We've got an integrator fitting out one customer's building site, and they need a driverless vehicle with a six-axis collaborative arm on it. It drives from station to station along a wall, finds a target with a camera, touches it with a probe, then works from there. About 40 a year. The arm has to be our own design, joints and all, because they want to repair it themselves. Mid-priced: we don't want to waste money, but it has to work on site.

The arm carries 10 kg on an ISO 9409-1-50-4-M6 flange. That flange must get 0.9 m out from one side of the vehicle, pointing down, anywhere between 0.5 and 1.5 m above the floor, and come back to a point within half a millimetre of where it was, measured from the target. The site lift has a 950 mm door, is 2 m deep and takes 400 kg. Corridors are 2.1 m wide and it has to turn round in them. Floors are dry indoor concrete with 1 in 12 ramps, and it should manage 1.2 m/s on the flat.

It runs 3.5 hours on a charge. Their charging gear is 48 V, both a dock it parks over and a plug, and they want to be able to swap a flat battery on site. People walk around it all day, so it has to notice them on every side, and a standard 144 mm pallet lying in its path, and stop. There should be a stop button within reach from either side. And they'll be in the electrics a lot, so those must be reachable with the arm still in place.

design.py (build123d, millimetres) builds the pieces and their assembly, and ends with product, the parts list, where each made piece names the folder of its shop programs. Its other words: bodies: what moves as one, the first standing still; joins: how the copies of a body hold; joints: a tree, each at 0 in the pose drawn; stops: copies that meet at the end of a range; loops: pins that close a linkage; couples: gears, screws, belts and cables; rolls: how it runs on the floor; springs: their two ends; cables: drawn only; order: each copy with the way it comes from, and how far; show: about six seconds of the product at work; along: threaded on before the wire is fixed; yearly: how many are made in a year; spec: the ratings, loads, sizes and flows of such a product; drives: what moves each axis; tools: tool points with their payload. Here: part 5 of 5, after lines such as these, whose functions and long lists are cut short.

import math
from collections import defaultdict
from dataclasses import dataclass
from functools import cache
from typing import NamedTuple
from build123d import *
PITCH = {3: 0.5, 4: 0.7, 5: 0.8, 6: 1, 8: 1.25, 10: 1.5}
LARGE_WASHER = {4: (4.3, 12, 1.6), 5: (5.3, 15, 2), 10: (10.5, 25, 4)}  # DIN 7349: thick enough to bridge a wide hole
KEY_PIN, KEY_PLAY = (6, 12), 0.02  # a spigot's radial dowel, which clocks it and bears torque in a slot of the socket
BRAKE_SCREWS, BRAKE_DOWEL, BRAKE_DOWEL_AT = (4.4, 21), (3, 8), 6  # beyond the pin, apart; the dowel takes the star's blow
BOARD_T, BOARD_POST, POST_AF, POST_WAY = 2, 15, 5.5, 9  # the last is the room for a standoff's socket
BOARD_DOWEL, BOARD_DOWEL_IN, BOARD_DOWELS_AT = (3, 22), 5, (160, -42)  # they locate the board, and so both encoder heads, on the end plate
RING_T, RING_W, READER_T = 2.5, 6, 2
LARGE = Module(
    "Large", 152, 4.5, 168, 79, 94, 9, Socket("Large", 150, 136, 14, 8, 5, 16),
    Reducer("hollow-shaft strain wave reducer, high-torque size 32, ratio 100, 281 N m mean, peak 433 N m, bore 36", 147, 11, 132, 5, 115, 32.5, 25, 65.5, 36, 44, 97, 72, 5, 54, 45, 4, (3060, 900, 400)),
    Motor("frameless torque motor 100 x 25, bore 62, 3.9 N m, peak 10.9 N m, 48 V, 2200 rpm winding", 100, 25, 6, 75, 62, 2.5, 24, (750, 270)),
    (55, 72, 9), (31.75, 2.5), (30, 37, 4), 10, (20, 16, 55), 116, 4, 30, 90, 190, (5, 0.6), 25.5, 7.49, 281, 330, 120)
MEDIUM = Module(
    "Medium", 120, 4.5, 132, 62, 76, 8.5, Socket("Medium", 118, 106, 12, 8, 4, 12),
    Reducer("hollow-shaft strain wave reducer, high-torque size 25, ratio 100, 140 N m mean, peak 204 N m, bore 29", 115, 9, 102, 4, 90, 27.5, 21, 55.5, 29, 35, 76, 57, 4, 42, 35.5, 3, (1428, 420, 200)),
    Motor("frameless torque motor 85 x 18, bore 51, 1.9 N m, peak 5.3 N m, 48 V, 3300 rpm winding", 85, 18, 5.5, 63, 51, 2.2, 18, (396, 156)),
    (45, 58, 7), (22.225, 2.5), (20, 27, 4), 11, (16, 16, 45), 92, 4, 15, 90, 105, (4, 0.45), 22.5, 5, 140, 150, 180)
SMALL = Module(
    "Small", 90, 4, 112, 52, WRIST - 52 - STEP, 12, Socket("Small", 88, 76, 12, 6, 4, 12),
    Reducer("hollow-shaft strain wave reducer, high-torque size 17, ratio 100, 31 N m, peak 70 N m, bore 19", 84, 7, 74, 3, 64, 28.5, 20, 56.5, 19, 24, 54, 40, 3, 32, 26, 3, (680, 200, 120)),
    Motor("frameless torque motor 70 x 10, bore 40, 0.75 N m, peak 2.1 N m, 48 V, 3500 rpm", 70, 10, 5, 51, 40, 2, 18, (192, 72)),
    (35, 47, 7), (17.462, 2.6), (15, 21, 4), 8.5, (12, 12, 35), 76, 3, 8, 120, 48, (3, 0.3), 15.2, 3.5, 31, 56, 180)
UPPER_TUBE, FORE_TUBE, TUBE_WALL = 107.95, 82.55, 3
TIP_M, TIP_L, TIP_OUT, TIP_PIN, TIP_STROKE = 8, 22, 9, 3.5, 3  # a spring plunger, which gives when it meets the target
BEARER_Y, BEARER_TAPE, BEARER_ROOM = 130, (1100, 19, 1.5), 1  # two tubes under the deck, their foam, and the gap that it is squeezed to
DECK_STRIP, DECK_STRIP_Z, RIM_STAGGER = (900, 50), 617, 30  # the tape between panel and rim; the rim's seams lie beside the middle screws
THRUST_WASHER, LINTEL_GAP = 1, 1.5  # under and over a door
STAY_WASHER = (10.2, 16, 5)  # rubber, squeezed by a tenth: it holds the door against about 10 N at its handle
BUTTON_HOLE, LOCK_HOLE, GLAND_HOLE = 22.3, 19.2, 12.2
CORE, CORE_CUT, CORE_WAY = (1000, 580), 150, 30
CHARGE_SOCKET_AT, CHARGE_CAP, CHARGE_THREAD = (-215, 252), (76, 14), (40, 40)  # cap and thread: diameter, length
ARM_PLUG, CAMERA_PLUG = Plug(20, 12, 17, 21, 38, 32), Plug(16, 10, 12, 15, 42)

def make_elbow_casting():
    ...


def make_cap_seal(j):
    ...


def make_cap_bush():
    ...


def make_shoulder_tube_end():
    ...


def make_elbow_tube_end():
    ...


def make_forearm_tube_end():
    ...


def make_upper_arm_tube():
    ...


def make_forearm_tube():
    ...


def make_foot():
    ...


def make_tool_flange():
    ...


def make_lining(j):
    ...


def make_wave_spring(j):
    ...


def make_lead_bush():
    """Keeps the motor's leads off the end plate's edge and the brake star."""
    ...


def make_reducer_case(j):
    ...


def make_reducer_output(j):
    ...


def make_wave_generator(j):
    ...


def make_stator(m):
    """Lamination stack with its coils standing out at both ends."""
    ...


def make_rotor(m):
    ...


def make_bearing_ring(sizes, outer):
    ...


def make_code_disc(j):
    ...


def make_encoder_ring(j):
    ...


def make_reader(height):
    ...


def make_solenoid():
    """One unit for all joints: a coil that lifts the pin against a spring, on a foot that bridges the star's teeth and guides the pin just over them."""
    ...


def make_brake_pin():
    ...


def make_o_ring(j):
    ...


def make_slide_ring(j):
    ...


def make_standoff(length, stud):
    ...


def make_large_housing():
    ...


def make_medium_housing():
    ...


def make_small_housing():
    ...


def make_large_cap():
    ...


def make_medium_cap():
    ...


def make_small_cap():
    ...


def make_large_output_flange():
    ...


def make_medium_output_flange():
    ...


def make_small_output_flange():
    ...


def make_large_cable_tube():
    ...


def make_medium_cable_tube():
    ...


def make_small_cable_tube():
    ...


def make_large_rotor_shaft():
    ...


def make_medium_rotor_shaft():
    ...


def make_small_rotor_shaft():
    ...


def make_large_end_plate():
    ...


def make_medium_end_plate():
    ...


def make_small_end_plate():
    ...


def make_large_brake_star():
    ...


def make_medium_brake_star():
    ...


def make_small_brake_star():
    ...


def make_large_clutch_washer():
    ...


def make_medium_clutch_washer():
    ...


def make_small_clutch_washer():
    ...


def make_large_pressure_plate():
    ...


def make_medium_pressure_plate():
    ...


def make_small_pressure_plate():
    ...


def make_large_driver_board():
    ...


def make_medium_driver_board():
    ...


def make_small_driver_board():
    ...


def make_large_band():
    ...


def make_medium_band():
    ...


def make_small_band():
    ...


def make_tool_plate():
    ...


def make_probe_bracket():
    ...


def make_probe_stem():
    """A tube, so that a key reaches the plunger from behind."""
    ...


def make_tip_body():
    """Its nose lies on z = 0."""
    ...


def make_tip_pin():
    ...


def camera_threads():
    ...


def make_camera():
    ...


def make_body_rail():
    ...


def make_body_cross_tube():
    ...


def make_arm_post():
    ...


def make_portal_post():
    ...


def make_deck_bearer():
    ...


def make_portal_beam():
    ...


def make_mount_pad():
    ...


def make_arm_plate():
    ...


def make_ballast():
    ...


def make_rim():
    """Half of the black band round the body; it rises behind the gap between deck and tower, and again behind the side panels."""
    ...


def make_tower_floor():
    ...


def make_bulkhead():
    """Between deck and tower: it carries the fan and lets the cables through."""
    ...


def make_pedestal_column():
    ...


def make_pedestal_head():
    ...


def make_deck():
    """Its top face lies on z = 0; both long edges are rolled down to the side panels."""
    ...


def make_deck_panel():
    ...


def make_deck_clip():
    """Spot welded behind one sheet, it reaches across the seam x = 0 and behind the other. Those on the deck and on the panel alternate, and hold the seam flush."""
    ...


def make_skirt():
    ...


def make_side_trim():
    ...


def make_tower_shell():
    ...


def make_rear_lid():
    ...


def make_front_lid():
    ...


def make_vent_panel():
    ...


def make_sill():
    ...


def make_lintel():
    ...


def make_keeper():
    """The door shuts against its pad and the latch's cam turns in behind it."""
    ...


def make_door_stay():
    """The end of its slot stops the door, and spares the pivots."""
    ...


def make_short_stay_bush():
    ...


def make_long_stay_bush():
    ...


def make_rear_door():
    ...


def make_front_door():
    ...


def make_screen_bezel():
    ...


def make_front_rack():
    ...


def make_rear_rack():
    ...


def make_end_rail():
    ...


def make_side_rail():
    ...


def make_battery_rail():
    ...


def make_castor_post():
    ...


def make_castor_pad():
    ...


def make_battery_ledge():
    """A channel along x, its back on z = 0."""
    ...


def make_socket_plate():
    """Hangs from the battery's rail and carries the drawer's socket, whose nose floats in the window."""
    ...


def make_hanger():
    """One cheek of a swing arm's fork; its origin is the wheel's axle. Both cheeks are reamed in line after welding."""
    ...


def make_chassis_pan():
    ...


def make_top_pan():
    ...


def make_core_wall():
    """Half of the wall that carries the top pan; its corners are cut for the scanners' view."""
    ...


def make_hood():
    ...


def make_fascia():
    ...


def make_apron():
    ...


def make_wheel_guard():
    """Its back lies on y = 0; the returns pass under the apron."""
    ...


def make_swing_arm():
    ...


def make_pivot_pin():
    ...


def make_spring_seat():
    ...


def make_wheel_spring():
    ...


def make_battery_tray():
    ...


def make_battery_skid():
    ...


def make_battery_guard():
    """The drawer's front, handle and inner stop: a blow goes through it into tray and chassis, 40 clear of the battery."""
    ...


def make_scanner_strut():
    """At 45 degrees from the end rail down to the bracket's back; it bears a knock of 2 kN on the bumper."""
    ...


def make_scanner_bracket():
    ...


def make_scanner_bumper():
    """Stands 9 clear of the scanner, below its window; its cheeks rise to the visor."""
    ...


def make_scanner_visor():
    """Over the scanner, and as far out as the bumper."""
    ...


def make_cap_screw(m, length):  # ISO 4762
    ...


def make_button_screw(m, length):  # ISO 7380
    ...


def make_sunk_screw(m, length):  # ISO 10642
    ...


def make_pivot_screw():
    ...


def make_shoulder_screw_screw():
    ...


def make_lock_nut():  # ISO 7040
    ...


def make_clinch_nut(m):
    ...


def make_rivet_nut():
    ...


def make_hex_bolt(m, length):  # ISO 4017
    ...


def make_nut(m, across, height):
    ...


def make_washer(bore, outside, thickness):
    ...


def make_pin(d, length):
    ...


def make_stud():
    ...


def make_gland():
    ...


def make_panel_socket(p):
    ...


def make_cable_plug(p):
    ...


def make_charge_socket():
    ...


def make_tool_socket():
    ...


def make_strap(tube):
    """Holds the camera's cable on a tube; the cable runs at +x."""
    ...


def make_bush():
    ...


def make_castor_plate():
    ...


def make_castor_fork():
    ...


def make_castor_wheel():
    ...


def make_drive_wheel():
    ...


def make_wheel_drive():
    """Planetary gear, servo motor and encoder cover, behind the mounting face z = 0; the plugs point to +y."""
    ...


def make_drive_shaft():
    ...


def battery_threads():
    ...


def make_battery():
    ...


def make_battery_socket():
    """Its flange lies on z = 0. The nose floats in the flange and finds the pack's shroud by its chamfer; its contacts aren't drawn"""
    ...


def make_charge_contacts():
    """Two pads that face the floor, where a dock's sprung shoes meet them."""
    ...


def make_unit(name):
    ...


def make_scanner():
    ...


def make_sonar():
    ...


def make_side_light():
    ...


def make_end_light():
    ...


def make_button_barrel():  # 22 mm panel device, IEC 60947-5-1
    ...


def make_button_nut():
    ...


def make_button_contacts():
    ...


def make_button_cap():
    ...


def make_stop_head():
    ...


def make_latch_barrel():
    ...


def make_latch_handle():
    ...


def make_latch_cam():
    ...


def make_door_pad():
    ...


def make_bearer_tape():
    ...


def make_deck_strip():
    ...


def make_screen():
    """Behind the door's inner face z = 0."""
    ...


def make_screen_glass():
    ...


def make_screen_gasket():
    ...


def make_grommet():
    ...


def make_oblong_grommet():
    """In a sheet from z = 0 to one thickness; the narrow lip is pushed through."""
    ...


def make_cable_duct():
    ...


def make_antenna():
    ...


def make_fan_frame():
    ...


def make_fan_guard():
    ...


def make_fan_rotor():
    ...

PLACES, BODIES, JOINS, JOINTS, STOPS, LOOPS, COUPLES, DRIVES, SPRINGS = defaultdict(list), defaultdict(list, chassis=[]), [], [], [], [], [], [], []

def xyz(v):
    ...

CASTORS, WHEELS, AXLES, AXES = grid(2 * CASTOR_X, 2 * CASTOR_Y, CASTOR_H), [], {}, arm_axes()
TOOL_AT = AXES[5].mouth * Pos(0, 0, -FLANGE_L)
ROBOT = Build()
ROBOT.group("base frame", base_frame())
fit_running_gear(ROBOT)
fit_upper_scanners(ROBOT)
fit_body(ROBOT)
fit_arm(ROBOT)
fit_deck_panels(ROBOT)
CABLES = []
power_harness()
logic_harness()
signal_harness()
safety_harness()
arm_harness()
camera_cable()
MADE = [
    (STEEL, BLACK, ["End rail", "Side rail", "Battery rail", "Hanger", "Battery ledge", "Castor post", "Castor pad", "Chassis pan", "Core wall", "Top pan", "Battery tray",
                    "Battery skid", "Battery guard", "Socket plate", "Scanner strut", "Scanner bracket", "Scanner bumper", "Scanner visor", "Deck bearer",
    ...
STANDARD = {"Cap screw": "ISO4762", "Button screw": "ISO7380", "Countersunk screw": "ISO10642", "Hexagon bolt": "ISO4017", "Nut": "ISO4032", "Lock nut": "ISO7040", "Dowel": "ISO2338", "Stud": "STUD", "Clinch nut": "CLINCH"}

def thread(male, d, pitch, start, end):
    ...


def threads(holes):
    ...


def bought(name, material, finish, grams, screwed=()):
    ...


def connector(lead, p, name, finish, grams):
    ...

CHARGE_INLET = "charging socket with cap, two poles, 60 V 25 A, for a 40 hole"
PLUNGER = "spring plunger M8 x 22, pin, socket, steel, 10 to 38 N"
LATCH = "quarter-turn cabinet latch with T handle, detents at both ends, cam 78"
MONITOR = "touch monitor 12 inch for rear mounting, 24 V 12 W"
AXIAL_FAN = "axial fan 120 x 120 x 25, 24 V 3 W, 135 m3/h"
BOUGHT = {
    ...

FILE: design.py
    "Pivot bush": bought("flanged composite bush 16 x 18 x 12, flange 24", "steel", "steel", 6.3),
    "Battery": bought("LiFePO4 battery 48 V 50 Ah, with 100 A fuse, protection, thermistors, switched charge port fused at 50 and 25 A, remote on-off input, CAN and a drawer plug", "steel", "black paint", 26000, threads(battery_threads())),
    "Battery socket": bought("blind-mate drawer socket, floating 3 each way, 60 V, two poles of 125 A, two of 30 A and four signal pins", "PBT-GF30", "black plastic", 260),
    "Charge contacts": bought("charging contact plate, two poles, 60 V 50 A", "PA6", "black plastic", 260),
    "Scanner": bought("safety laser scanner 275 degrees, 24 V 4 W, two safe outputs, Ethernet", "aluminium", "black plastic", 670),
    "Range sensor": bought("ultrasonic range sensor 24 V 0.5 W", "ABS", "#33333c plastic", 15),
    "Side light": bought("LED strip in silicone, amber, 24 V 9 W, 24 x 10 x 928", "silicone", "#ffb400 plastic", 220),
    "End light": bought("LED strip in silicone, amber, 24 V 9 W, 24 x 10 x 900", "silicone", "#ffb400 plastic", 215),
    "Fan frame": bought(AXIAL_FAN, "PBT-GF30", "black plastic", 101),
    "Fan rotor": bought(AXIAL_FAN, "PBT-GF30", "dark grey plastic", 70),
    "Fan guard": bought("finger guard for a 120 fan", "steel", "zinc steel", 60),
    "Gland": {"bought": "GLAND M12", "finish": "light grey plastic"},
    **connector("Arm", ARM_PLUG, "M17 hybrid, keyed, 2 x 20 A and 3 signal pins, 60 V", "nickel", (35, 60)),
    **connector("Camera", CAMERA_PLUG, "M12 X-coded, 8 pins, IEC 61076-2-109", "black plastic", (20, 25)),
    "Arm socket nut": bought("lock nut M20 x 1.5", "brass", "nickel", 5, [thread(False, ARM_PLUG.panel, 1.5, 0, 4)]),
    "Charge socket": bought(CHARGE_INLET, "PA6", "black plastic", 110, [thread(True, CHARGE_THREAD[0], 1.5, 0, -CHARGE_THREAD[1])]),
    "Charge socket nut": bought(CHARGE_INLET, "PA6", "black plastic", 7, [thread(False, CHARGE_THREAD[0], 1.5, 0, 7)]),
    "Stay washer": bought("friction washer {} x {} x {}, NBR 60 Shore A".format(*STAY_WASHER), "rubber NBR", "black rubber", 0.7),
    "Bearer tape": bought("self-adhesive foam tape {} x {} x {}".format(*BEARER_TAPE), "foam", "black rubber", 4),
    "Deck strip": bought("self-adhesive PVC anti-chafe tape {} x {} x 0.5".format(*DECK_STRIP), "PVC", "black plastic", 31),
    "Thin nut M12": {"bought": "ISO4035 M12x1.5"},
    "Thrust washer": {"bought": "NYLON M5"},
    "Pivot screw": bought("shoulder screw 5 x 6, M4, 12.9", "steel", "blackened steel", 3.4, [thread(True, 4, 0.7, -2, -8)]),
    "Door pad": bought("self-adhesive foam pad 60 x 12 x 3", "foam", "black rubber", 0.3),
    "Latch barrel": bought(LATCH, "zinc", "chrome", 25, [thread(True, 19, 1, 0, -18)]),
    "Latch handle": bought(LATCH, "zinc", "aluminium", 75),
    "Latch nut": bought(LATCH, "steel", "zinc steel", 6, [thread(False, 19, 1, 0, 4)]),
    "Latch cam": bought(LATCH, "steel", "zinc steel", 50),
    "Screen": bought(MONITOR, "aluminium", "black paint", 1600),
    "Screen glass": bought(MONITOR, "glass", "#c2b8b0 plastic", 130),
    "Screen gasket": bought(MONITOR, "foam", "black rubber", 1),
    "Grommet": bought(f"rubber grommet for a {CORE_WAY} hole in 3 sheet", "rubber", "black rubber", 4),
    "Oblong grommet": bought("oblong rubber grommet for a 130 x 56 hole in 2 sheet", "rubber", "black rubber", 10),
    "Cable duct": bought("self-adhesive wiring duct 40 x 40 x 1000", "PVC", "grey plastic", 250),
    "Stop legend": bought("emergency stop legend ring, 60 x 22.3", "PVC", "yellow plastic", 3),
    "Antenna": bought("whip antenna 2.4 and 5 GHz, 235 long, panel mount M12", "ABS", "black plastic", 45, [thread(True, 12, 1.5, 0, -12)]),
    "Tool socket": bought("panel socket M8, 8 pins, 30 V 1.5 A", "brass", "nickel", 5, [thread(True, 8, 1, 0, -9)]),
    "Camera": bought("industrial camera 29 x 29, PoE 3 W, with 16 mm lens", "aluminium", "black paint", 260, threads(camera_threads())),
    "Probe tip body": bought(PLUNGER, "mild steel", "blackened steel", 5.4, [thread(True, TIP_M, PITCH[TIP_M], -TIP_L, 0)]),
    "Probe tip pin": bought(PLUNGER, "hardened steel", "steel", 0.5),
    "Upper arm strap": {**bought("cable tie 4.8 x 430", "PA6", "light grey plastic", 2.5), "flexible": True},
    "Forearm strap": {**bought("cable tie 4.8 x 360", "PA6", "light grey plastic", 2), "flexible": True},
}
PIECES = {name: {"folder": name.lower().replace(" ", "_"), "material": material, "finish": finish} for material, finish, names in MADE for name in names}
PIECES |= {name: {**PIECES[like], "finish": "#c4c6ca rubber"} for name, like in (("Foot band", "Large band"), ("Flange band", "Small band"))}
PIECES |= BOUGHT
PIECES |= {name: {"bought": f"{STANDARD[kind]} {size}"} for name in PLACES if name not in PIECES for kind, size in [name.rsplit(" ", 1)]}


if __name__ == "__main__":
    assembly = Compound(children=[
        *[at * make_end_rail() for at in PLACES["End rail"]],  # End rail
        *[at * make_side_rail() for at in PLACES["Side rail"]],  # Side rail
        PLACES["Battery rail"][0] * make_battery_rail(),  # Battery rail-1
        *[at * make_hanger() for at in PLACES["Hanger"]],  # Hanger
        *[at * make_battery_ledge() for at in PLACES["Battery ledge"]],  # Battery ledge
        *[at * make_castor_post() for at in PLACES["Castor post"]],  # Castor post
        *[at * make_castor_pad() for at in PLACES["Castor pad"]],  # Castor pad
        PLACES["Chassis pan"][0] * make_chassis_pan(),  # Chassis pan-1
        *[at * make_core_wall() for at in PLACES["Core wall"]],  # Core wall
        PLACES["Top pan"][0] * make_top_pan(),  # Top pan-1
        *[at * make_castor_plate() for at in PLACES["Castor plate"]],  # Castor plate
        *[at * make_castor_fork() for at in PLACES["Castor fork"]],  # Castor fork
        *[at * make_castor_wheel() for at in PLACES["Castor wheel"]],  # Castor wheel
        *[at * make_swing_arm() for at in PLACES["Swing arm"]],  # Swing arm
        *[at * make_bush() for at in PLACES["Pivot bush"]],  # Pivot bush
        *[at * make_spring_seat() for at in PLACES["Spring seat"]],  # Spring seat
        *[at * make_wheel_drive() for at in PLACES["Wheel drive"]],  # Wheel drive
        *[at * make_drive_shaft() for at in PLACES["Wheel drive shaft"]],  # Wheel drive shaft
        *[at * make_drive_wheel() for at in PLACES["Drive wheel"]],  # Drive wheel
        *[at * make_wheel_spring() for at in PLACES["Wheel spring"]],  # Wheel spring
        *[at * make_pivot_pin() for at in PLACES["Pivot pin"]],  # Pivot pin
        PLACES["Battery tray"][0] * make_battery_tray(),  # Battery tray-1
        *[at * make_battery_skid() for at in PLACES["Battery skid"]],  # Battery skid
        PLACES["Battery guard"][0] * make_battery_guard(),  # Battery guard-1
        PLACES["Socket plate"][0] * make_socket_plate(),  # Socket plate-1
        PLACES["Battery socket"][0] * make_battery_socket(),  # Battery socket-1
        *[at * make_scanner_strut() for at in PLACES["Scanner strut"]],  # Scanner strut
        *[at * make_scanner_bracket() for at in PLACES["Scanner bracket"]],  # Scanner bracket
        *[at * make_scanner_bumper() for at in PLACES["Scanner bumper"]],  # Scanner bumper
        *[at * make_scanner_visor() for at in PLACES["Scanner visor"]],  # Scanner visor
        PLACES["Battery"][0] * make_battery(),  # Battery-1
        PLACES["Charge contacts"][0] * make_charge_contacts(),  # Charge contacts-1
        *[at * make_grommet() for at in PLACES["Grommet"]],  # Grommet
        *[at * make_scanner() for at in PLACES["Scanner"]],  # Scanner
        *[at * make_body_rail() for at in PLACES["Body rail"]],  # Body rail
        *[at * make_body_cross_tube() for at in PLACES["Body cross tube"]],  # Body cross tube
        *[at * make_mount_pad() for at in PLACES["Mount pad"]],  # Mount pad
        *[at * make_arm_post() for at in PLACES["Arm post"]],  # Arm post
        PLACES["Arm plate"][0] * make_arm_plate(),  # Arm plate-1
        PLACES["Ballast"][0] * make_ballast(),  # Ballast-1
        *[at * make_tower_floor() for at in PLACES["Tower floor"]],  # Tower floor
        *[at * make_rim() for at in PLACES["Rim"]],  # Rim
        *[at * make_portal_post() for at in PLACES["Portal post"]],  # Portal post
        *[at * make_portal_beam() for at in PLACES["Portal beam"]],  # Portal beam
        *[at * make_bulkhead() for at in PLACES["Bulkhead"]],  # Bulkhead
        *[at * make_deck_bearer() for at in PLACES["Deck bearer"]],  # Deck bearer
        *[at * make_bearer_tape() for at in PLACES["Bearer tape"]],  # Bearer tape
        *[at * make_deck_strip() for at in PLACES["Deck strip"]],  # Deck strip
        PLACES["Pedestal column"][0] * make_pedestal_column(),  # Pedestal column-1
        PLACES["Pedestal head"][0] * make_pedestal_head(),  # Pedestal head-1
        *[at * make_fan_frame() for at in PLACES["Fan frame"]],  # Fan frame
        *[at * make_fan_rotor() for at in PLACES["Fan rotor"]],  # Fan rotor
        *[at * make_fan_guard() for at in PLACES["Fan guard"]],  # Fan guard
        *[at * make_oblong_grommet() for at in PLACES["Oblong grommet"]],  # Oblong grommet
        *[at * make_cable_duct() for at in PLACES["Cable duct"]],  # Cable duct
        *[at * make_hood() for at in PLACES["Hood"]],  # Hood
        *[at * make_apron() for at in PLACES["Apron"]],  # Apron
        *[at * make_sonar() for at in PLACES["Range sensor"]],  # Range sensor
        *[at * make_end_light() for at in PLACES["End light"]],  # End light
        *[at * make_fascia() for at in PLACES["Fascia"]],  # Fascia
        *[at * make_wheel_guard() for at in PLACES["Wheel guard"]],  # Wheel guard
        *[at * make_button_barrel() for at in PLACES["Button barrel"]],  # Button barrel
        *[at * make_button_cap() for at in PLACES["Button head"]],  # Button head
        *[at * make_button_nut() for at in PLACES["Button nut"]],  # Button nut
        *[at * make_button_contacts() for at in PLACES["Button contacts"]],  # Button contacts
        *[at * make_charge_socket() for at in PLACES["Charge socket"]],  # Charge socket
        *[at * make_nut(CHARGE_THREAD[0], 50, 7) for at in PLACES["Charge socket nut"]],  # Charge socket nut
        *[at * make_side_light() for at in PLACES["Side light"]],  # Side light
        PLACES["Front rack"][0] * make_front_rack(),  # Front rack-1
        PLACES["Safety controller"][0] * make_unit("Safety controller"),  # Safety controller-1
        PLACES["Converter"][0] * make_unit("Converter"),  # Converter-1
        PLACES["Computer"][0] * make_unit("Computer"),  # Computer-1
        PLACES["Router"][0] * make_unit("Router"),  # Router-1
        PLACES["PoE injector"][0] * make_unit("PoE injector"),  # PoE injector-1
        PLACES["Rear rack"][0] * make_rear_rack(),  # Rear rack-1
        *[at * make_unit("Contactor") for at in PLACES["Contactor"]],  # Contactor
        *[at * make_unit("Wheel driver") for at in PLACES["Wheel driver"]],  # Wheel driver
        PLACES["Isolator"][0] * make_unit("Isolator"),  # Isolator-1
        PLACES["Shunt regulator"][0] * make_unit("Shunt regulator"),  # Shunt regulator-1
        PLACES["Fuse box"][0] * make_unit("Fuse box"),  # Fuse box-1
        *[at * make_unit("Logic fuse box") for at in PLACES["Logic fuse box"]],  # Logic fuse box
        PLACES["Precharge relay"][0] * make_unit("Precharge relay"),  # Precharge relay-1
        PLACES["Base controller"][0] * make_unit("Base controller"),  # Base controller-1
        PLACES["Arm controller"][0] * make_unit("Arm controller"),  # Arm controller-1
        PLACES["Deck"][0] * make_deck(),  # Deck-1
        *[at * make_deck_panel() for at in PLACES["Deck panel"]],  # Deck panel
        *[at * make_deck_clip() for at in PLACES["Deck clip"]],  # Deck clip
        PLACES["Arm socket"][0] * make_panel_socket(ARM_PLUG),  # Arm socket-1
        PLACES["Arm socket nut"][0] * make_nut(ARM_PLUG.panel, 24, 4),  # Arm socket nut-1
        PLACES["Arm plug"][0] * make_cable_plug(ARM_PLUG),  # Arm plug-1
        PLACES["Camera socket"][0] * make_panel_socket(CAMERA_PLUG),  # Camera socket-1
        PLACES["Camera plug"][0] * make_cable_plug(CAMERA_PLUG),  # Camera plug-1
        PLACES["Gland"][0] * make_gland(),  # Gland-1
        *[at * make_tower_shell() for at in PLACES["Tower shell"]],  # Tower shell
        *[at * make_sill() for at in PLACES["Sill"]],  # Sill
        *[at * make_lintel() for at in PLACES["Lintel"]],  # Lintel
        *[at * make_keeper() for at in PLACES["Keeper"]],  # Keeper
        *[at * make_vent_panel() for at in PLACES["Vent panel"]],  # Vent panel
        PLACES["Front lid"][0] * make_front_lid(),  # Front lid-1
        *[at * make_button_barrel() for at in PLACES["Stop barrel"]],  # Stop barrel
        *[at * make_stop_head() for at in PLACES["Stop head"]],  # Stop head
        *[at * make_button_nut() for at in PLACES["Stop nut"]],  # Stop nut
        *[at * make_button_contacts() for at in PLACES["Stop contacts"]],  # Stop contacts
        PLACES["Antenna"][0] * make_antenna(),  # Antenna-1
        *[at * make_door_pad() for at in PLACES["Door pad"]],  # Door pad
        PLACES["Front door"][0] * make_front_door(),  # Front door-1
        PLACES["Screen"][0] * make_screen(),  # Screen-1
        PLACES["Screen gasket"][0] * make_screen_gasket(),  # Screen gasket-1
        PLACES["Screen glass"][0] * make_screen_glass(),  # Screen glass-1
        PLACES["Screen bezel"][0] * make_screen_bezel(),  # Screen bezel-1
        PLACES["Stop legend"][0] * make_washer(BUTTON_HOLE, 60, 1),  # Stop legend-1
        *[at * make_latch_barrel() for at in PLACES["Latch barrel"]],  # Latch barrel
        *[at * make_latch_handle() for at in PLACES["Latch handle"]],  # Latch handle
        *[at * make_nut(19, 23, 4) for at in PLACES["Latch nut"]],  # Latch nut
        *[at * make_door_stay() for at in PLACES["Door stay"]],  # Door stay
        *[at * make_short_stay_bush() for at in PLACES["Short stay bush"]],  # Short stay bush
        *[at * make_long_stay_bush() for at in PLACES["Long stay bush"]],  # Long stay bush
        *[at * make_washer(*STAY_WASHER) for at in PLACES["Stay washer"]],  # Stay washer
        *[at * make_latch_cam() for at in PLACES["Latch cam"]],  # Latch cam
        *[at * make_skirt() for at in PLACES["Skirt"]],  # Skirt
        PLACES["Rear lid"][0] * make_rear_lid(),  # Rear lid-1
        PLACES["Rear door"][0] * make_rear_door(),  # Rear door-1
        *[at * make_side_trim() for at in PLACES["Side trim"]],  # Side trim
        PLACES["Foot"][0] * make_foot(),  # Foot-1
        *[at * make_large_housing() for at in PLACES["Large housing"]],  # Large housing
        *[at * make_stator(LARGE.motor) for at in PLACES["Large stator"]],  # Large stator
        *[at * make_reducer_case(LARGE) for at in PLACES["Large reducer case"]],  # Large reducer case
        *[at * make_reducer_output(LARGE) for at in PLACES["Large reducer output"]],  # Large reducer output
        *[at * make_wave_generator(LARGE) for at in PLACES["Large wave generator"]],  # Large wave generator
        *[at * make_large_rotor_shaft() for at in PLACES["Large rotor shaft"]],  # Large rotor shaft
        *[at * make_rotor(LARGE.motor) for at in PLACES["Large rotor"]],  # Large rotor
        *[at * make_bearing_ring(LARGE.bearing, False) for at in PLACES["Large bearing inner ring"]],  # Large bearing inner ring
        *[at * make_bearing_ring(LARGE.bearing, True) for at in PLACES["Large bearing outer ring"]],  # Large bearing outer ring
        *[at * make_large_end_plate() for at in PLACES["Large end plate"]],  # Large end plate
        *[at * make_lead_bush() for at in PLACES["Lead bush"]],  # Lead bush
        *[at * make_wave_spring(LARGE) for at in PLACES["Large wave spring"]],  # Large wave spring
        *[at * make_large_clutch_washer() for at in PLACES["Large clutch washer"]],  # Large clutch washer
        *[at * make_lining(LARGE) for at in PLACES["Large brake lining"]],  # Large brake lining
        *[at * make_large_pressure_plate() for at in PLACES["Large pressure plate"]],  # Large pressure plate
        *[at * make_bearing_ring(LARGE.steady, False) for at in PLACES["Large tube bearing inner ring"]],  # Large tube bearing inner ring
        *[at * make_bearing_ring(LARGE.steady, True) for at in PLACES["Large tube bearing outer ring"]],  # Large tube bearing outer ring
        *[at * make_slide_ring(LARGE) for at in PLACES["Large slide ring"]],  # Large slide ring
        *[at * make_large_brake_star() for at in PLACES["Large brake star"]],  # Large brake star
        *[at * make_code_disc(LARGE) for at in PLACES["Large code disc"]],  # Large code disc
        *[at * make_solenoid() for at in PLACES["Large solenoid"]],  # Large solenoid
        *[at * make_brake_pin() for at in PLACES["Brake pin"]],  # Brake pin
        *[at * make_large_output_flange() for at in PLACES["Large output flange"]],  # Large output flange
        *[at * make_large_cable_tube() for at in PLACES["Large cable tube"]],  # Large cable tube
        *[at * make_o_ring(LARGE) for at in PLACES["Large O-ring"]],  # Large O-ring
        *[at * make_encoder_ring(LARGE) for at in PLACES["Large encoder ring"]],  # Large encoder ring
        *[at * make_large_driver_board() for at in PLACES["Large driver board"]],  # Large driver board
        *[at * make_reader(8.5) for at in PLACES["Motor encoder reader"]],  # Motor encoder reader
        *[at * make_reader(READER_T) for at in PLACES["Output encoder reader"]],  # Output encoder reader
        *[at * make_cap_seal(LARGE) for at in PLACES["Large cap seal"]],  # Large cap seal
        *[at * make_cap_bush() for at in PLACES["Cap bush"]],  # Cap bush
        *[at * make_large_cap() for at in PLACES["Large cap"]],  # Large cap

        PLACES["Foot band"][0] * make_large_band(),  # Foot band-1
        *[at * make_large_band() for at in PLACES["Large band"]],  # Large band
        PLACES["Shoulder tube end"][0] * make_shoulder_tube_end(),  # Shoulder tube end-1
        PLACES["Upper arm tube"][0] * make_upper_arm_tube(),  # Upper arm tube-1
        PLACES["Elbow tube end"][0] * make_elbow_tube_end(),  # Elbow tube end-1
        PLACES["Medium housing"][0] * make_medium_housing(),  # Medium housing-1
        PLACES["Medium stator"][0] * make_stator(MEDIUM.motor),  # Medium stator-1
        PLACES["Medium reducer case"][0] * make_reducer_case(MEDIUM),  # Medium reducer case-1
        PLACES["Medium reducer output"][0] * make_reducer_output(MEDIUM),  # Medium reducer output-1
        PLACES["Medium wave generator"][0] * make_wave_generator(MEDIUM),  # Medium wave generator-1
        PLACES["Medium rotor shaft"][0] * make_medium_rotor_shaft(),  # Medium rotor shaft-1
        PLACES["Medium rotor"][0] * make_rotor(MEDIUM.motor),  # Medium rotor-1
        PLACES["Medium bearing inner ring"][0] * make_bearing_ring(MEDIUM.bearing, False),  # Medium bearing inner ring-1
        PLACES["Medium bearing outer ring"][0] * make_bearing_ring(MEDIUM.bearing, True),  # Medium bearing outer ring-1
        PLACES["Medium end plate"][0] * make_medium_end_plate(),  # Medium end plate-1
        PLACES["Medium wave spring"][0] * make_wave_spring(MEDIUM),  # Medium wave spring-1
        *[at * make_medium_clutch_washer() for at in PLACES["Medium clutch washer"]],  # Medium clutch washer
        *[at * make_lining(MEDIUM) for at in PLACES["Medium brake lining"]],  # Medium brake lining
        *[at * make_medium_pressure_plate() for at in PLACES["Medium pressure plate"]],  # Medium pressure plate
        *[at * make_bearing_ring(MEDIUM.steady, False) for at in PLACES["Medium tube bearing inner ring"]],  # Medium tube bearing inner ring
        *[at * make_bearing_ring(MEDIUM.steady, True) for at in PLACES["Medium tube bearing outer ring"]],  # Medium tube bearing outer ring
        *[at * make_slide_ring(MEDIUM) for at in PLACES["Medium slide ring"]],  # Medium slide ring
        PLACES["Medium brake star"][0] * make_medium_brake_star(),  # Medium brake star-1
        PLACES["Medium code disc"][0] * make_code_disc(MEDIUM),  # Medium code disc-1
        PLACES["Medium solenoid"][0] * make_solenoid(),  # Medium solenoid-1
        PLACES["Medium output flange"][0] * make_medium_output_flange(),  # Medium output flange-1
        PLACES["Medium cable tube"][0] * make_medium_cable_tube(),  # Medium cable tube-1
        PLACES["Medium O-ring"][0] * make_o_ring(MEDIUM),  # Medium O-ring-1
        PLACES["Medium encoder ring"][0] * make_encoder_ring(MEDIUM),  # Medium encoder ring-1
        PLACES["Medium driver board"][0] * make_medium_driver_board(),  # Medium driver board-1
        PLACES["Medium cap seal"][0] * make_cap_seal(MEDIUM),  # Medium cap seal-1
        PLACES["Medium cap"][0] * make_medium_cap(),  # Medium cap-1
        *[at * make_medium_band() for at in PLACES["Medium band"]],  # Medium band
        PLACES["Elbow casting"][0] * make_elbow_casting(),  # Elbow casting-1
        *[at * make_forearm_tube_end() for at in PLACES["Forearm tube end"]],  # Forearm tube end
        PLACES["Forearm tube"][0] * make_forearm_tube(),  # Forearm tube-1
        *[at * make_small_band() for at in PLACES["Small band"]],  # Small band
        *[at * make_small_housing() for at in PLACES["Small housing"]],  # Small housing
        *[at * make_stator(SMALL.motor) for at in PLACES["Small stator"]],  # Small stator
        *[at * make_reducer_case(SMALL) for at in PLACES["Small reducer case"]],  # Small reducer case
        *[at * make_reducer_output(SMALL) for at in PLACES["Small reducer output"]],  # Small reducer output
        *[at * make_wave_generator(SMALL) for at in PLACES["Small wave generator"]],  # Small wave generator
        *[at * make_small_rotor_shaft() for at in PLACES["Small rotor shaft"]],  # Small rotor shaft
        *[at * make_rotor(SMALL.motor) for at in PLACES["Small rotor"]],  # Small rotor
        *[at * make_bearing_ring(SMALL.bearing, False) for at in PLACES["Small bearing inner ring"]],  # Small bearing inner ring
        *[at * make_bearing_ring(SMALL.bearing, True) for at in PLACES["Small bearing outer ring"]],  # Small bearing outer ring
        *[at * make_small_end_plate() for at in PLACES["Small end plate"]],  # Small end plate
        *[at * make_wave_spring(SMALL) for at in PLACES["Small wave spring"]],  # Small wave spring
        *[at * make_small_clutch_washer() for at in PLACES["Small clutch washer"]],  # Small clutch washer
        *[at * make_lining(SMALL) for at in PLACES["Small brake lining"]],  # Small brake lining
        *[at * make_small_pressure_plate() for at in PLACES["Small pressure plate"]],  # Small pressure plate
        *[at * make_bearing_ring(SMALL.steady, False) for at in PLACES["Small tube bearing inner ring"]],  # Small tube bearing inner ring
        *[at * make_bearing_ring(SMALL.steady, True) for at in PLACES["Small tube bearing outer ring"]],  # Small tube bearing outer ring
        *[at * make_slide_ring(SMALL) for at in PLACES["Small slide ring"]],  # Small slide ring
        *[at * make_small_brake_star() for at in PLACES["Small brake star"]],  # Small brake star
        *[at * make_code_disc(SMALL) for at in PLACES["Small code disc"]],  # Small code disc
        *[at * make_solenoid() for at in PLACES["Small solenoid"]],  # Small solenoid
        *[at * make_small_output_flange() for at in PLACES["Small output flange"]],  # Small output flange
        *[at * make_small_cable_tube() for at in PLACES["Small cable tube"]],  # Small cable tube
        *[at * make_o_ring(SMALL) for at in PLACES["Small O-ring"]],  # Small O-ring
        *[at * make_encoder_ring(SMALL) for at in PLACES["Small encoder ring"]],  # Small encoder ring
        *[at * make_small_driver_board() for at in PLACES["Small driver board"]],  # Small driver board
        *[at * make_cap_seal(SMALL) for at in PLACES["Small cap seal"]],  # Small cap seal
        *[at * make_small_cap() for at in PLACES["Small cap"]],  # Small cap
        PLACES["Tool flange"][0] * make_tool_flange(),  # Tool flange-1
        PLACES["Tool socket"][0] * make_tool_socket(),  # Tool socket-1
        PLACES["Flange band"][0] * make_small_band(),  # Flange band-1
        PLACES["Tool plate"][0] * make_tool_plate(),  # Tool plate-1
        PLACES["Probe bracket"][0] * make_probe_bracket(),  # Probe bracket-1
        PLACES["Camera"][0] * make_camera(),  # Camera-1
        PLACES["Probe stem"][0] * make_probe_stem(),  # Probe stem-1
        PLACES["Probe tip body"][0] * make_tip_body(),  # Probe tip body-1
        PLACES["Probe tip pin"][0] * make_tip_pin(),  # Probe tip pin-1
        *[at * make_strap(UPPER_TUBE) for at in PLACES["Upper arm strap"]],  # Upper arm strap
        *[at * make_strap(FORE_TUBE) for at in PLACES["Forearm strap"]],  # Forearm strap
        *[at * make_button_screw(3, 10) for at in PLACES["Button screw M3x10"]],  # Button screw M3x10
        *[at * make_button_screw(4, 8) for at in PLACES["Button screw M4x8"]],  # Button screw M4x8
        *[at * make_button_screw(4, 10) for at in PLACES["Button screw M4x10"]],  # Button screw M4x10
        *[at * make_button_screw(5, 8) for at in PLACES["Button screw M5x8"]],  # Button screw M5x8
        *[at * make_cap_screw(3, 8) for at in PLACES["Cap screw M3x8"]],  # Cap screw M3x8
        *[at * make_cap_screw(3, 12) for at in PLACES["Cap screw M3x12"]],  # Cap screw M3x12
        *[at * make_cap_screw(3, 16) for at in PLACES["Cap screw M3x16"]],  # Cap screw M3x16
        *[at * make_cap_screw(3, 35) for at in PLACES["Cap screw M3x35"]],  # Cap screw M3x35
        *[at * make_cap_screw(3, 45) for at in PLACES["Cap screw M3x45"]],  # Cap screw M3x45
        *[at * make_cap_screw(4, 8) for at in PLACES["Cap screw M4x8"]],  # Cap screw M4x8
        *[at * make_cap_screw(4, 16) for at in PLACES["Cap screw M4x16"]],  # Cap screw M4x16
        *[at * make_cap_screw(4, 30) for at in PLACES["Cap screw M4x30"]],  # Cap screw M4x30
        *[at * make_cap_screw(4, 55) for at in PLACES["Cap screw M4x55"]],  # Cap screw M4x55
        *[at * make_cap_screw(5, 8) for at in PLACES["Cap screw M5x8"]],  # Cap screw M5x8
        *[at * make_cap_screw(5, 10) for at in PLACES["Cap screw M5x10"]],  # Cap screw M5x10
        *[at * make_cap_screw(5, 12) for at in PLACES["Cap screw M5x12"]],  # Cap screw M5x12
        *[at * make_cap_screw(5, 16) for at in PLACES["Cap screw M5x16"]],  # Cap screw M5x16
        *[at * make_cap_screw(5, 20) for at in PLACES["Cap screw M5x20"]],  # Cap screw M5x20
        *[at * make_cap_screw(6, 12) for at in PLACES["Cap screw M6x12"]],  # Cap screw M6x12
        *[at * make_cap_screw(6, 20) for at in PLACES["Cap screw M6x20"]],  # Cap screw M6x20
        *[at * make_cap_screw(6, 30) for at in PLACES["Cap screw M6x30"]],  # Cap screw M6x30
        *[at * make_cap_screw(6, 35) for at in PLACES["Cap screw M6x35"]],  # Cap screw M6x35
        *[at * make_cap_screw(8, 20) for at in PLACES["Cap screw M8x20"]],  # Cap screw M8x20
        *[at * make_cap_screw(8, 25) for at in PLACES["Cap screw M8x25"]],  # Cap screw M8x25
        *[at * make_cap_screw(10, 140) for at in PLACES["Cap screw M10x140"]],  # Cap screw M10x140
        *[at * make_clinch_nut(4) for at in PLACES["Clinch nut M4"]],  # Clinch nut M4
        *[at * make_clinch_nut(5) for at in PLACES["Clinch nut M5"]],  # Clinch nut M5
        *[at * make_sunk_screw(4, 12) for at in PLACES["Countersunk screw M4x12"]],  # Countersunk screw M4x12
        *[at * make_sunk_screw(5, 16) for at in PLACES["Countersunk screw M5x16"]],  # Countersunk screw M5x16
        *[at * make_pin(*BRAKE_DOWEL) for at in PLACES["Dowel 3x8"]],  # Dowel 3x8
        *[at * make_pin(*BOARD_DOWEL) for at in PLACES["Dowel 3x22"]],  # Dowel 3x22
        *[at * make_pin(*KEY_PIN) for at in PLACES["Dowel 6x12"]],  # Dowel 6x12
        PLACES["Dowel 6x14"][0] * make_pin(6, 14),  # Dowel 6x14-1
        *[at * make_pin(8, 20) for at in PLACES["Dowel 8x20"]],  # Dowel 8x20
        *[at * make_hex_bolt(10, 16) for at in PLACES["Hexagon bolt M10x16"]],  # Hexagon bolt M10x16
        *[at * make_hex_bolt(10, 20) for at in PLACES["Hexagon bolt M10x20"]],  # Hexagon bolt M10x20
        *[at * make_washer(*LARGE_WASHER[4]) for at in PLACES["Large washer M4"]],  # Large washer M4
        *[at * make_washer(*LARGE_WASHER[5]) for at in PLACES["Large washer M5"]],  # Large washer M5
        *[at * make_washer(*LARGE_WASHER[10]) for at in PLACES["Large washer M10"]],  # Large washer M10
        *[at * make_lock_nut() for at in PLACES["Lock nut M8"]],  # Lock nut M8
        *[at * make_nut(5, 8, 4.7) for at in PLACES["Nut M5"]],  # Nut M5
        *[at * make_pivot_screw() for at in PLACES["Pivot screw"]],  # Pivot screw
        *[at * make_washer(8.4, 24, 2) for at in PLACES["Pivot washer"]],  # Pivot washer
        *[at * make_rivet_nut() for at in PLACES["Rivet nut M6"]],  # Rivet nut M6
        *[at * make_shoulder_screw_screw() for at in PLACES["Shoulder screw"]],  # Shoulder screw
        *[at * make_standoff(BOARD_POST, 10) for at in PLACES["Standoff M3x15"]],  # Standoff M3x15
        *[at * make_stud() for at in PLACES["Stud M5x12"]],  # Stud M5x12
        *[at * make_nut(12, 18, 6) for at in PLACES["Thin nut M12"]],  # Thin nut M12
        *[at * make_washer(5.3, 10, THRUST_WASHER) for at in PLACES["Thrust washer"]],  # Thrust washer
        *[at * make_standoff(8, 5.5) for at in PLACES["Upper standoff M3x8"]],  # Upper standoff M3x8
        *[at * make_standoff(15, 5.5) for at in PLACES["Upper standoff M3x15"]],  # Upper standoff M3x15
        *[at * make_standoff(30, 5.5) for at in PLACES["Upper standoff M3x30"]],  # Upper standoff M3x30
        *[at * make_washer(8.7, 13.5, 2.5) for at in PLACES["Wedge lock washer"]],  # Wedge lock washer
        *[at * make_washer(8.4, 36, 3) for at in PLACES["Wheel washer"]],  # Wheel washer
    ])

product = {
    "name": "Mobile manipulator with a six-axis collaborative arm",
    "yearly": 40,
    "pieces": PIECES,
    "bodies": dict(BODIES),
    "joins": JOINS,
    "joints": JOINTS,
    "stops": STOPS,
    "loops": LOOPS,
    "couples": COUPLES,
    "drives": DRIVES,
    "springs": SPRINGS,
    "rolls": {"along": [1, 0, 0], "wheels": WHEELS},
    "tools": [{"on": "Tool flange-1", "at": xyz(TOOL_AT.position), "payload_kg": 10}],
    # The cables are tied to the racks and on each cross tube; the ties are no pieces
    # Rails, all from the 48 V 50 Ah battery (100 A fuse, 25 mm2) through the drawer's socket and the isolator. The power button switches the battery's output, and off only once the computer has shut down;
    # the battery switches its charge port on only for a charger, at the contacts (50 A, 16 mm2) or at a socket (25 A, 4 mm2):
    #   48 V switched, 80 A fuse, 25 mm2: two contactors in series, the second closing a second after the precharge relay across it (2.2 A at most), then the fuse box,
    #     to both wheel drivers (25 A each, 4 mm2), the arm controller (20 A, 4 mm2) and the shunt regulator (10 A, 1.5 mm2).
    #   48 V arm bus, which the arm controller holds to 20 A: by the grey cable and the deck's socket to the base joint's board, then board to board by the red and the black lead,
    #     on XT60 plugs as far as the elbow, and behind its 15 A fuse on XT30 plugs; CAN by the violet pair, terminated on the last board.
    #   24 V, 14.6 A, 2.5 mm2: from the converter (10 A fuse, ahead of the contactors) to a fuse box in each tower, and on to computer (and its screen), router, PoE injector, safety controller,
    #     base controller, the arm controller's logic and each wheel driver's logic and brake (5 A each, 0.75 mm2), and to the fans (1 A, 0.25 mm2).
    # Each arm motor (three phase leads) and brake solenoid (brown pair) hangs on its joint's board, and both encoder heads are soldered to it; the last board feeds the tool socket.
    # The board gives a solenoid the full 48 V (0.67 A) for 0.1 s to lift its pin, and then holds it with pulses of a fifth.
    # Each wheel motor and its brake (orange) and its encoder (green) hang on a wheel driver, which the base controller commands by CAN; it also feeds lights and range sensors.
    # The brake release button goes to both wheel drivers, and works on 24 V with the contactors open; these open at a tenth of the charge, which leaves a reserve for it.
    # Three stop buttons, four scanners, both reset buttons and both wheels' speed reach the safety controller by yellow cables. A scanner makes it stop wheels and arm,
    # and then take the torque off both wheel drivers; a stop button also drops the contactors. Scanners and safety controller report to the computer through the router.
    # The camera (3 W) takes 48 V from the PoE injector, and the router's data through it, by the black cable outside the arm.
    "cables": CABLES,
    "order": ROBOT.steps,
    "show": [
        {"move": {"shoulder": -14, "elbow": -6, "wrist 1": -20}, "seconds": 0.8},
        {"move": {"roll": 700}, "seconds": 1.6},
        {"move": {"base": 35, "wrist 2": 25, "wrist 3": -70}, "seconds": 1},
        {"move": {"shoulder": 22, "elbow": -14, "wrist 1": 8, "wrist 2": 0, "wrist 3": 0}, "seconds": 1},
        {"move": {"base": -30, "shoulder": -6, "elbow": -4, "wrist 1": -10, "wrist 3": 60}, "seconds": 1.2},
        {"move": {"base": 0, "shoulder": 0, "elbow": 0, "wrist 1": 0, "wrist 3": 0}, "seconds": 0.9},
    ],
    "spec": {"grams": 354000, "volts": 48, "run_hours": 3.5},
}
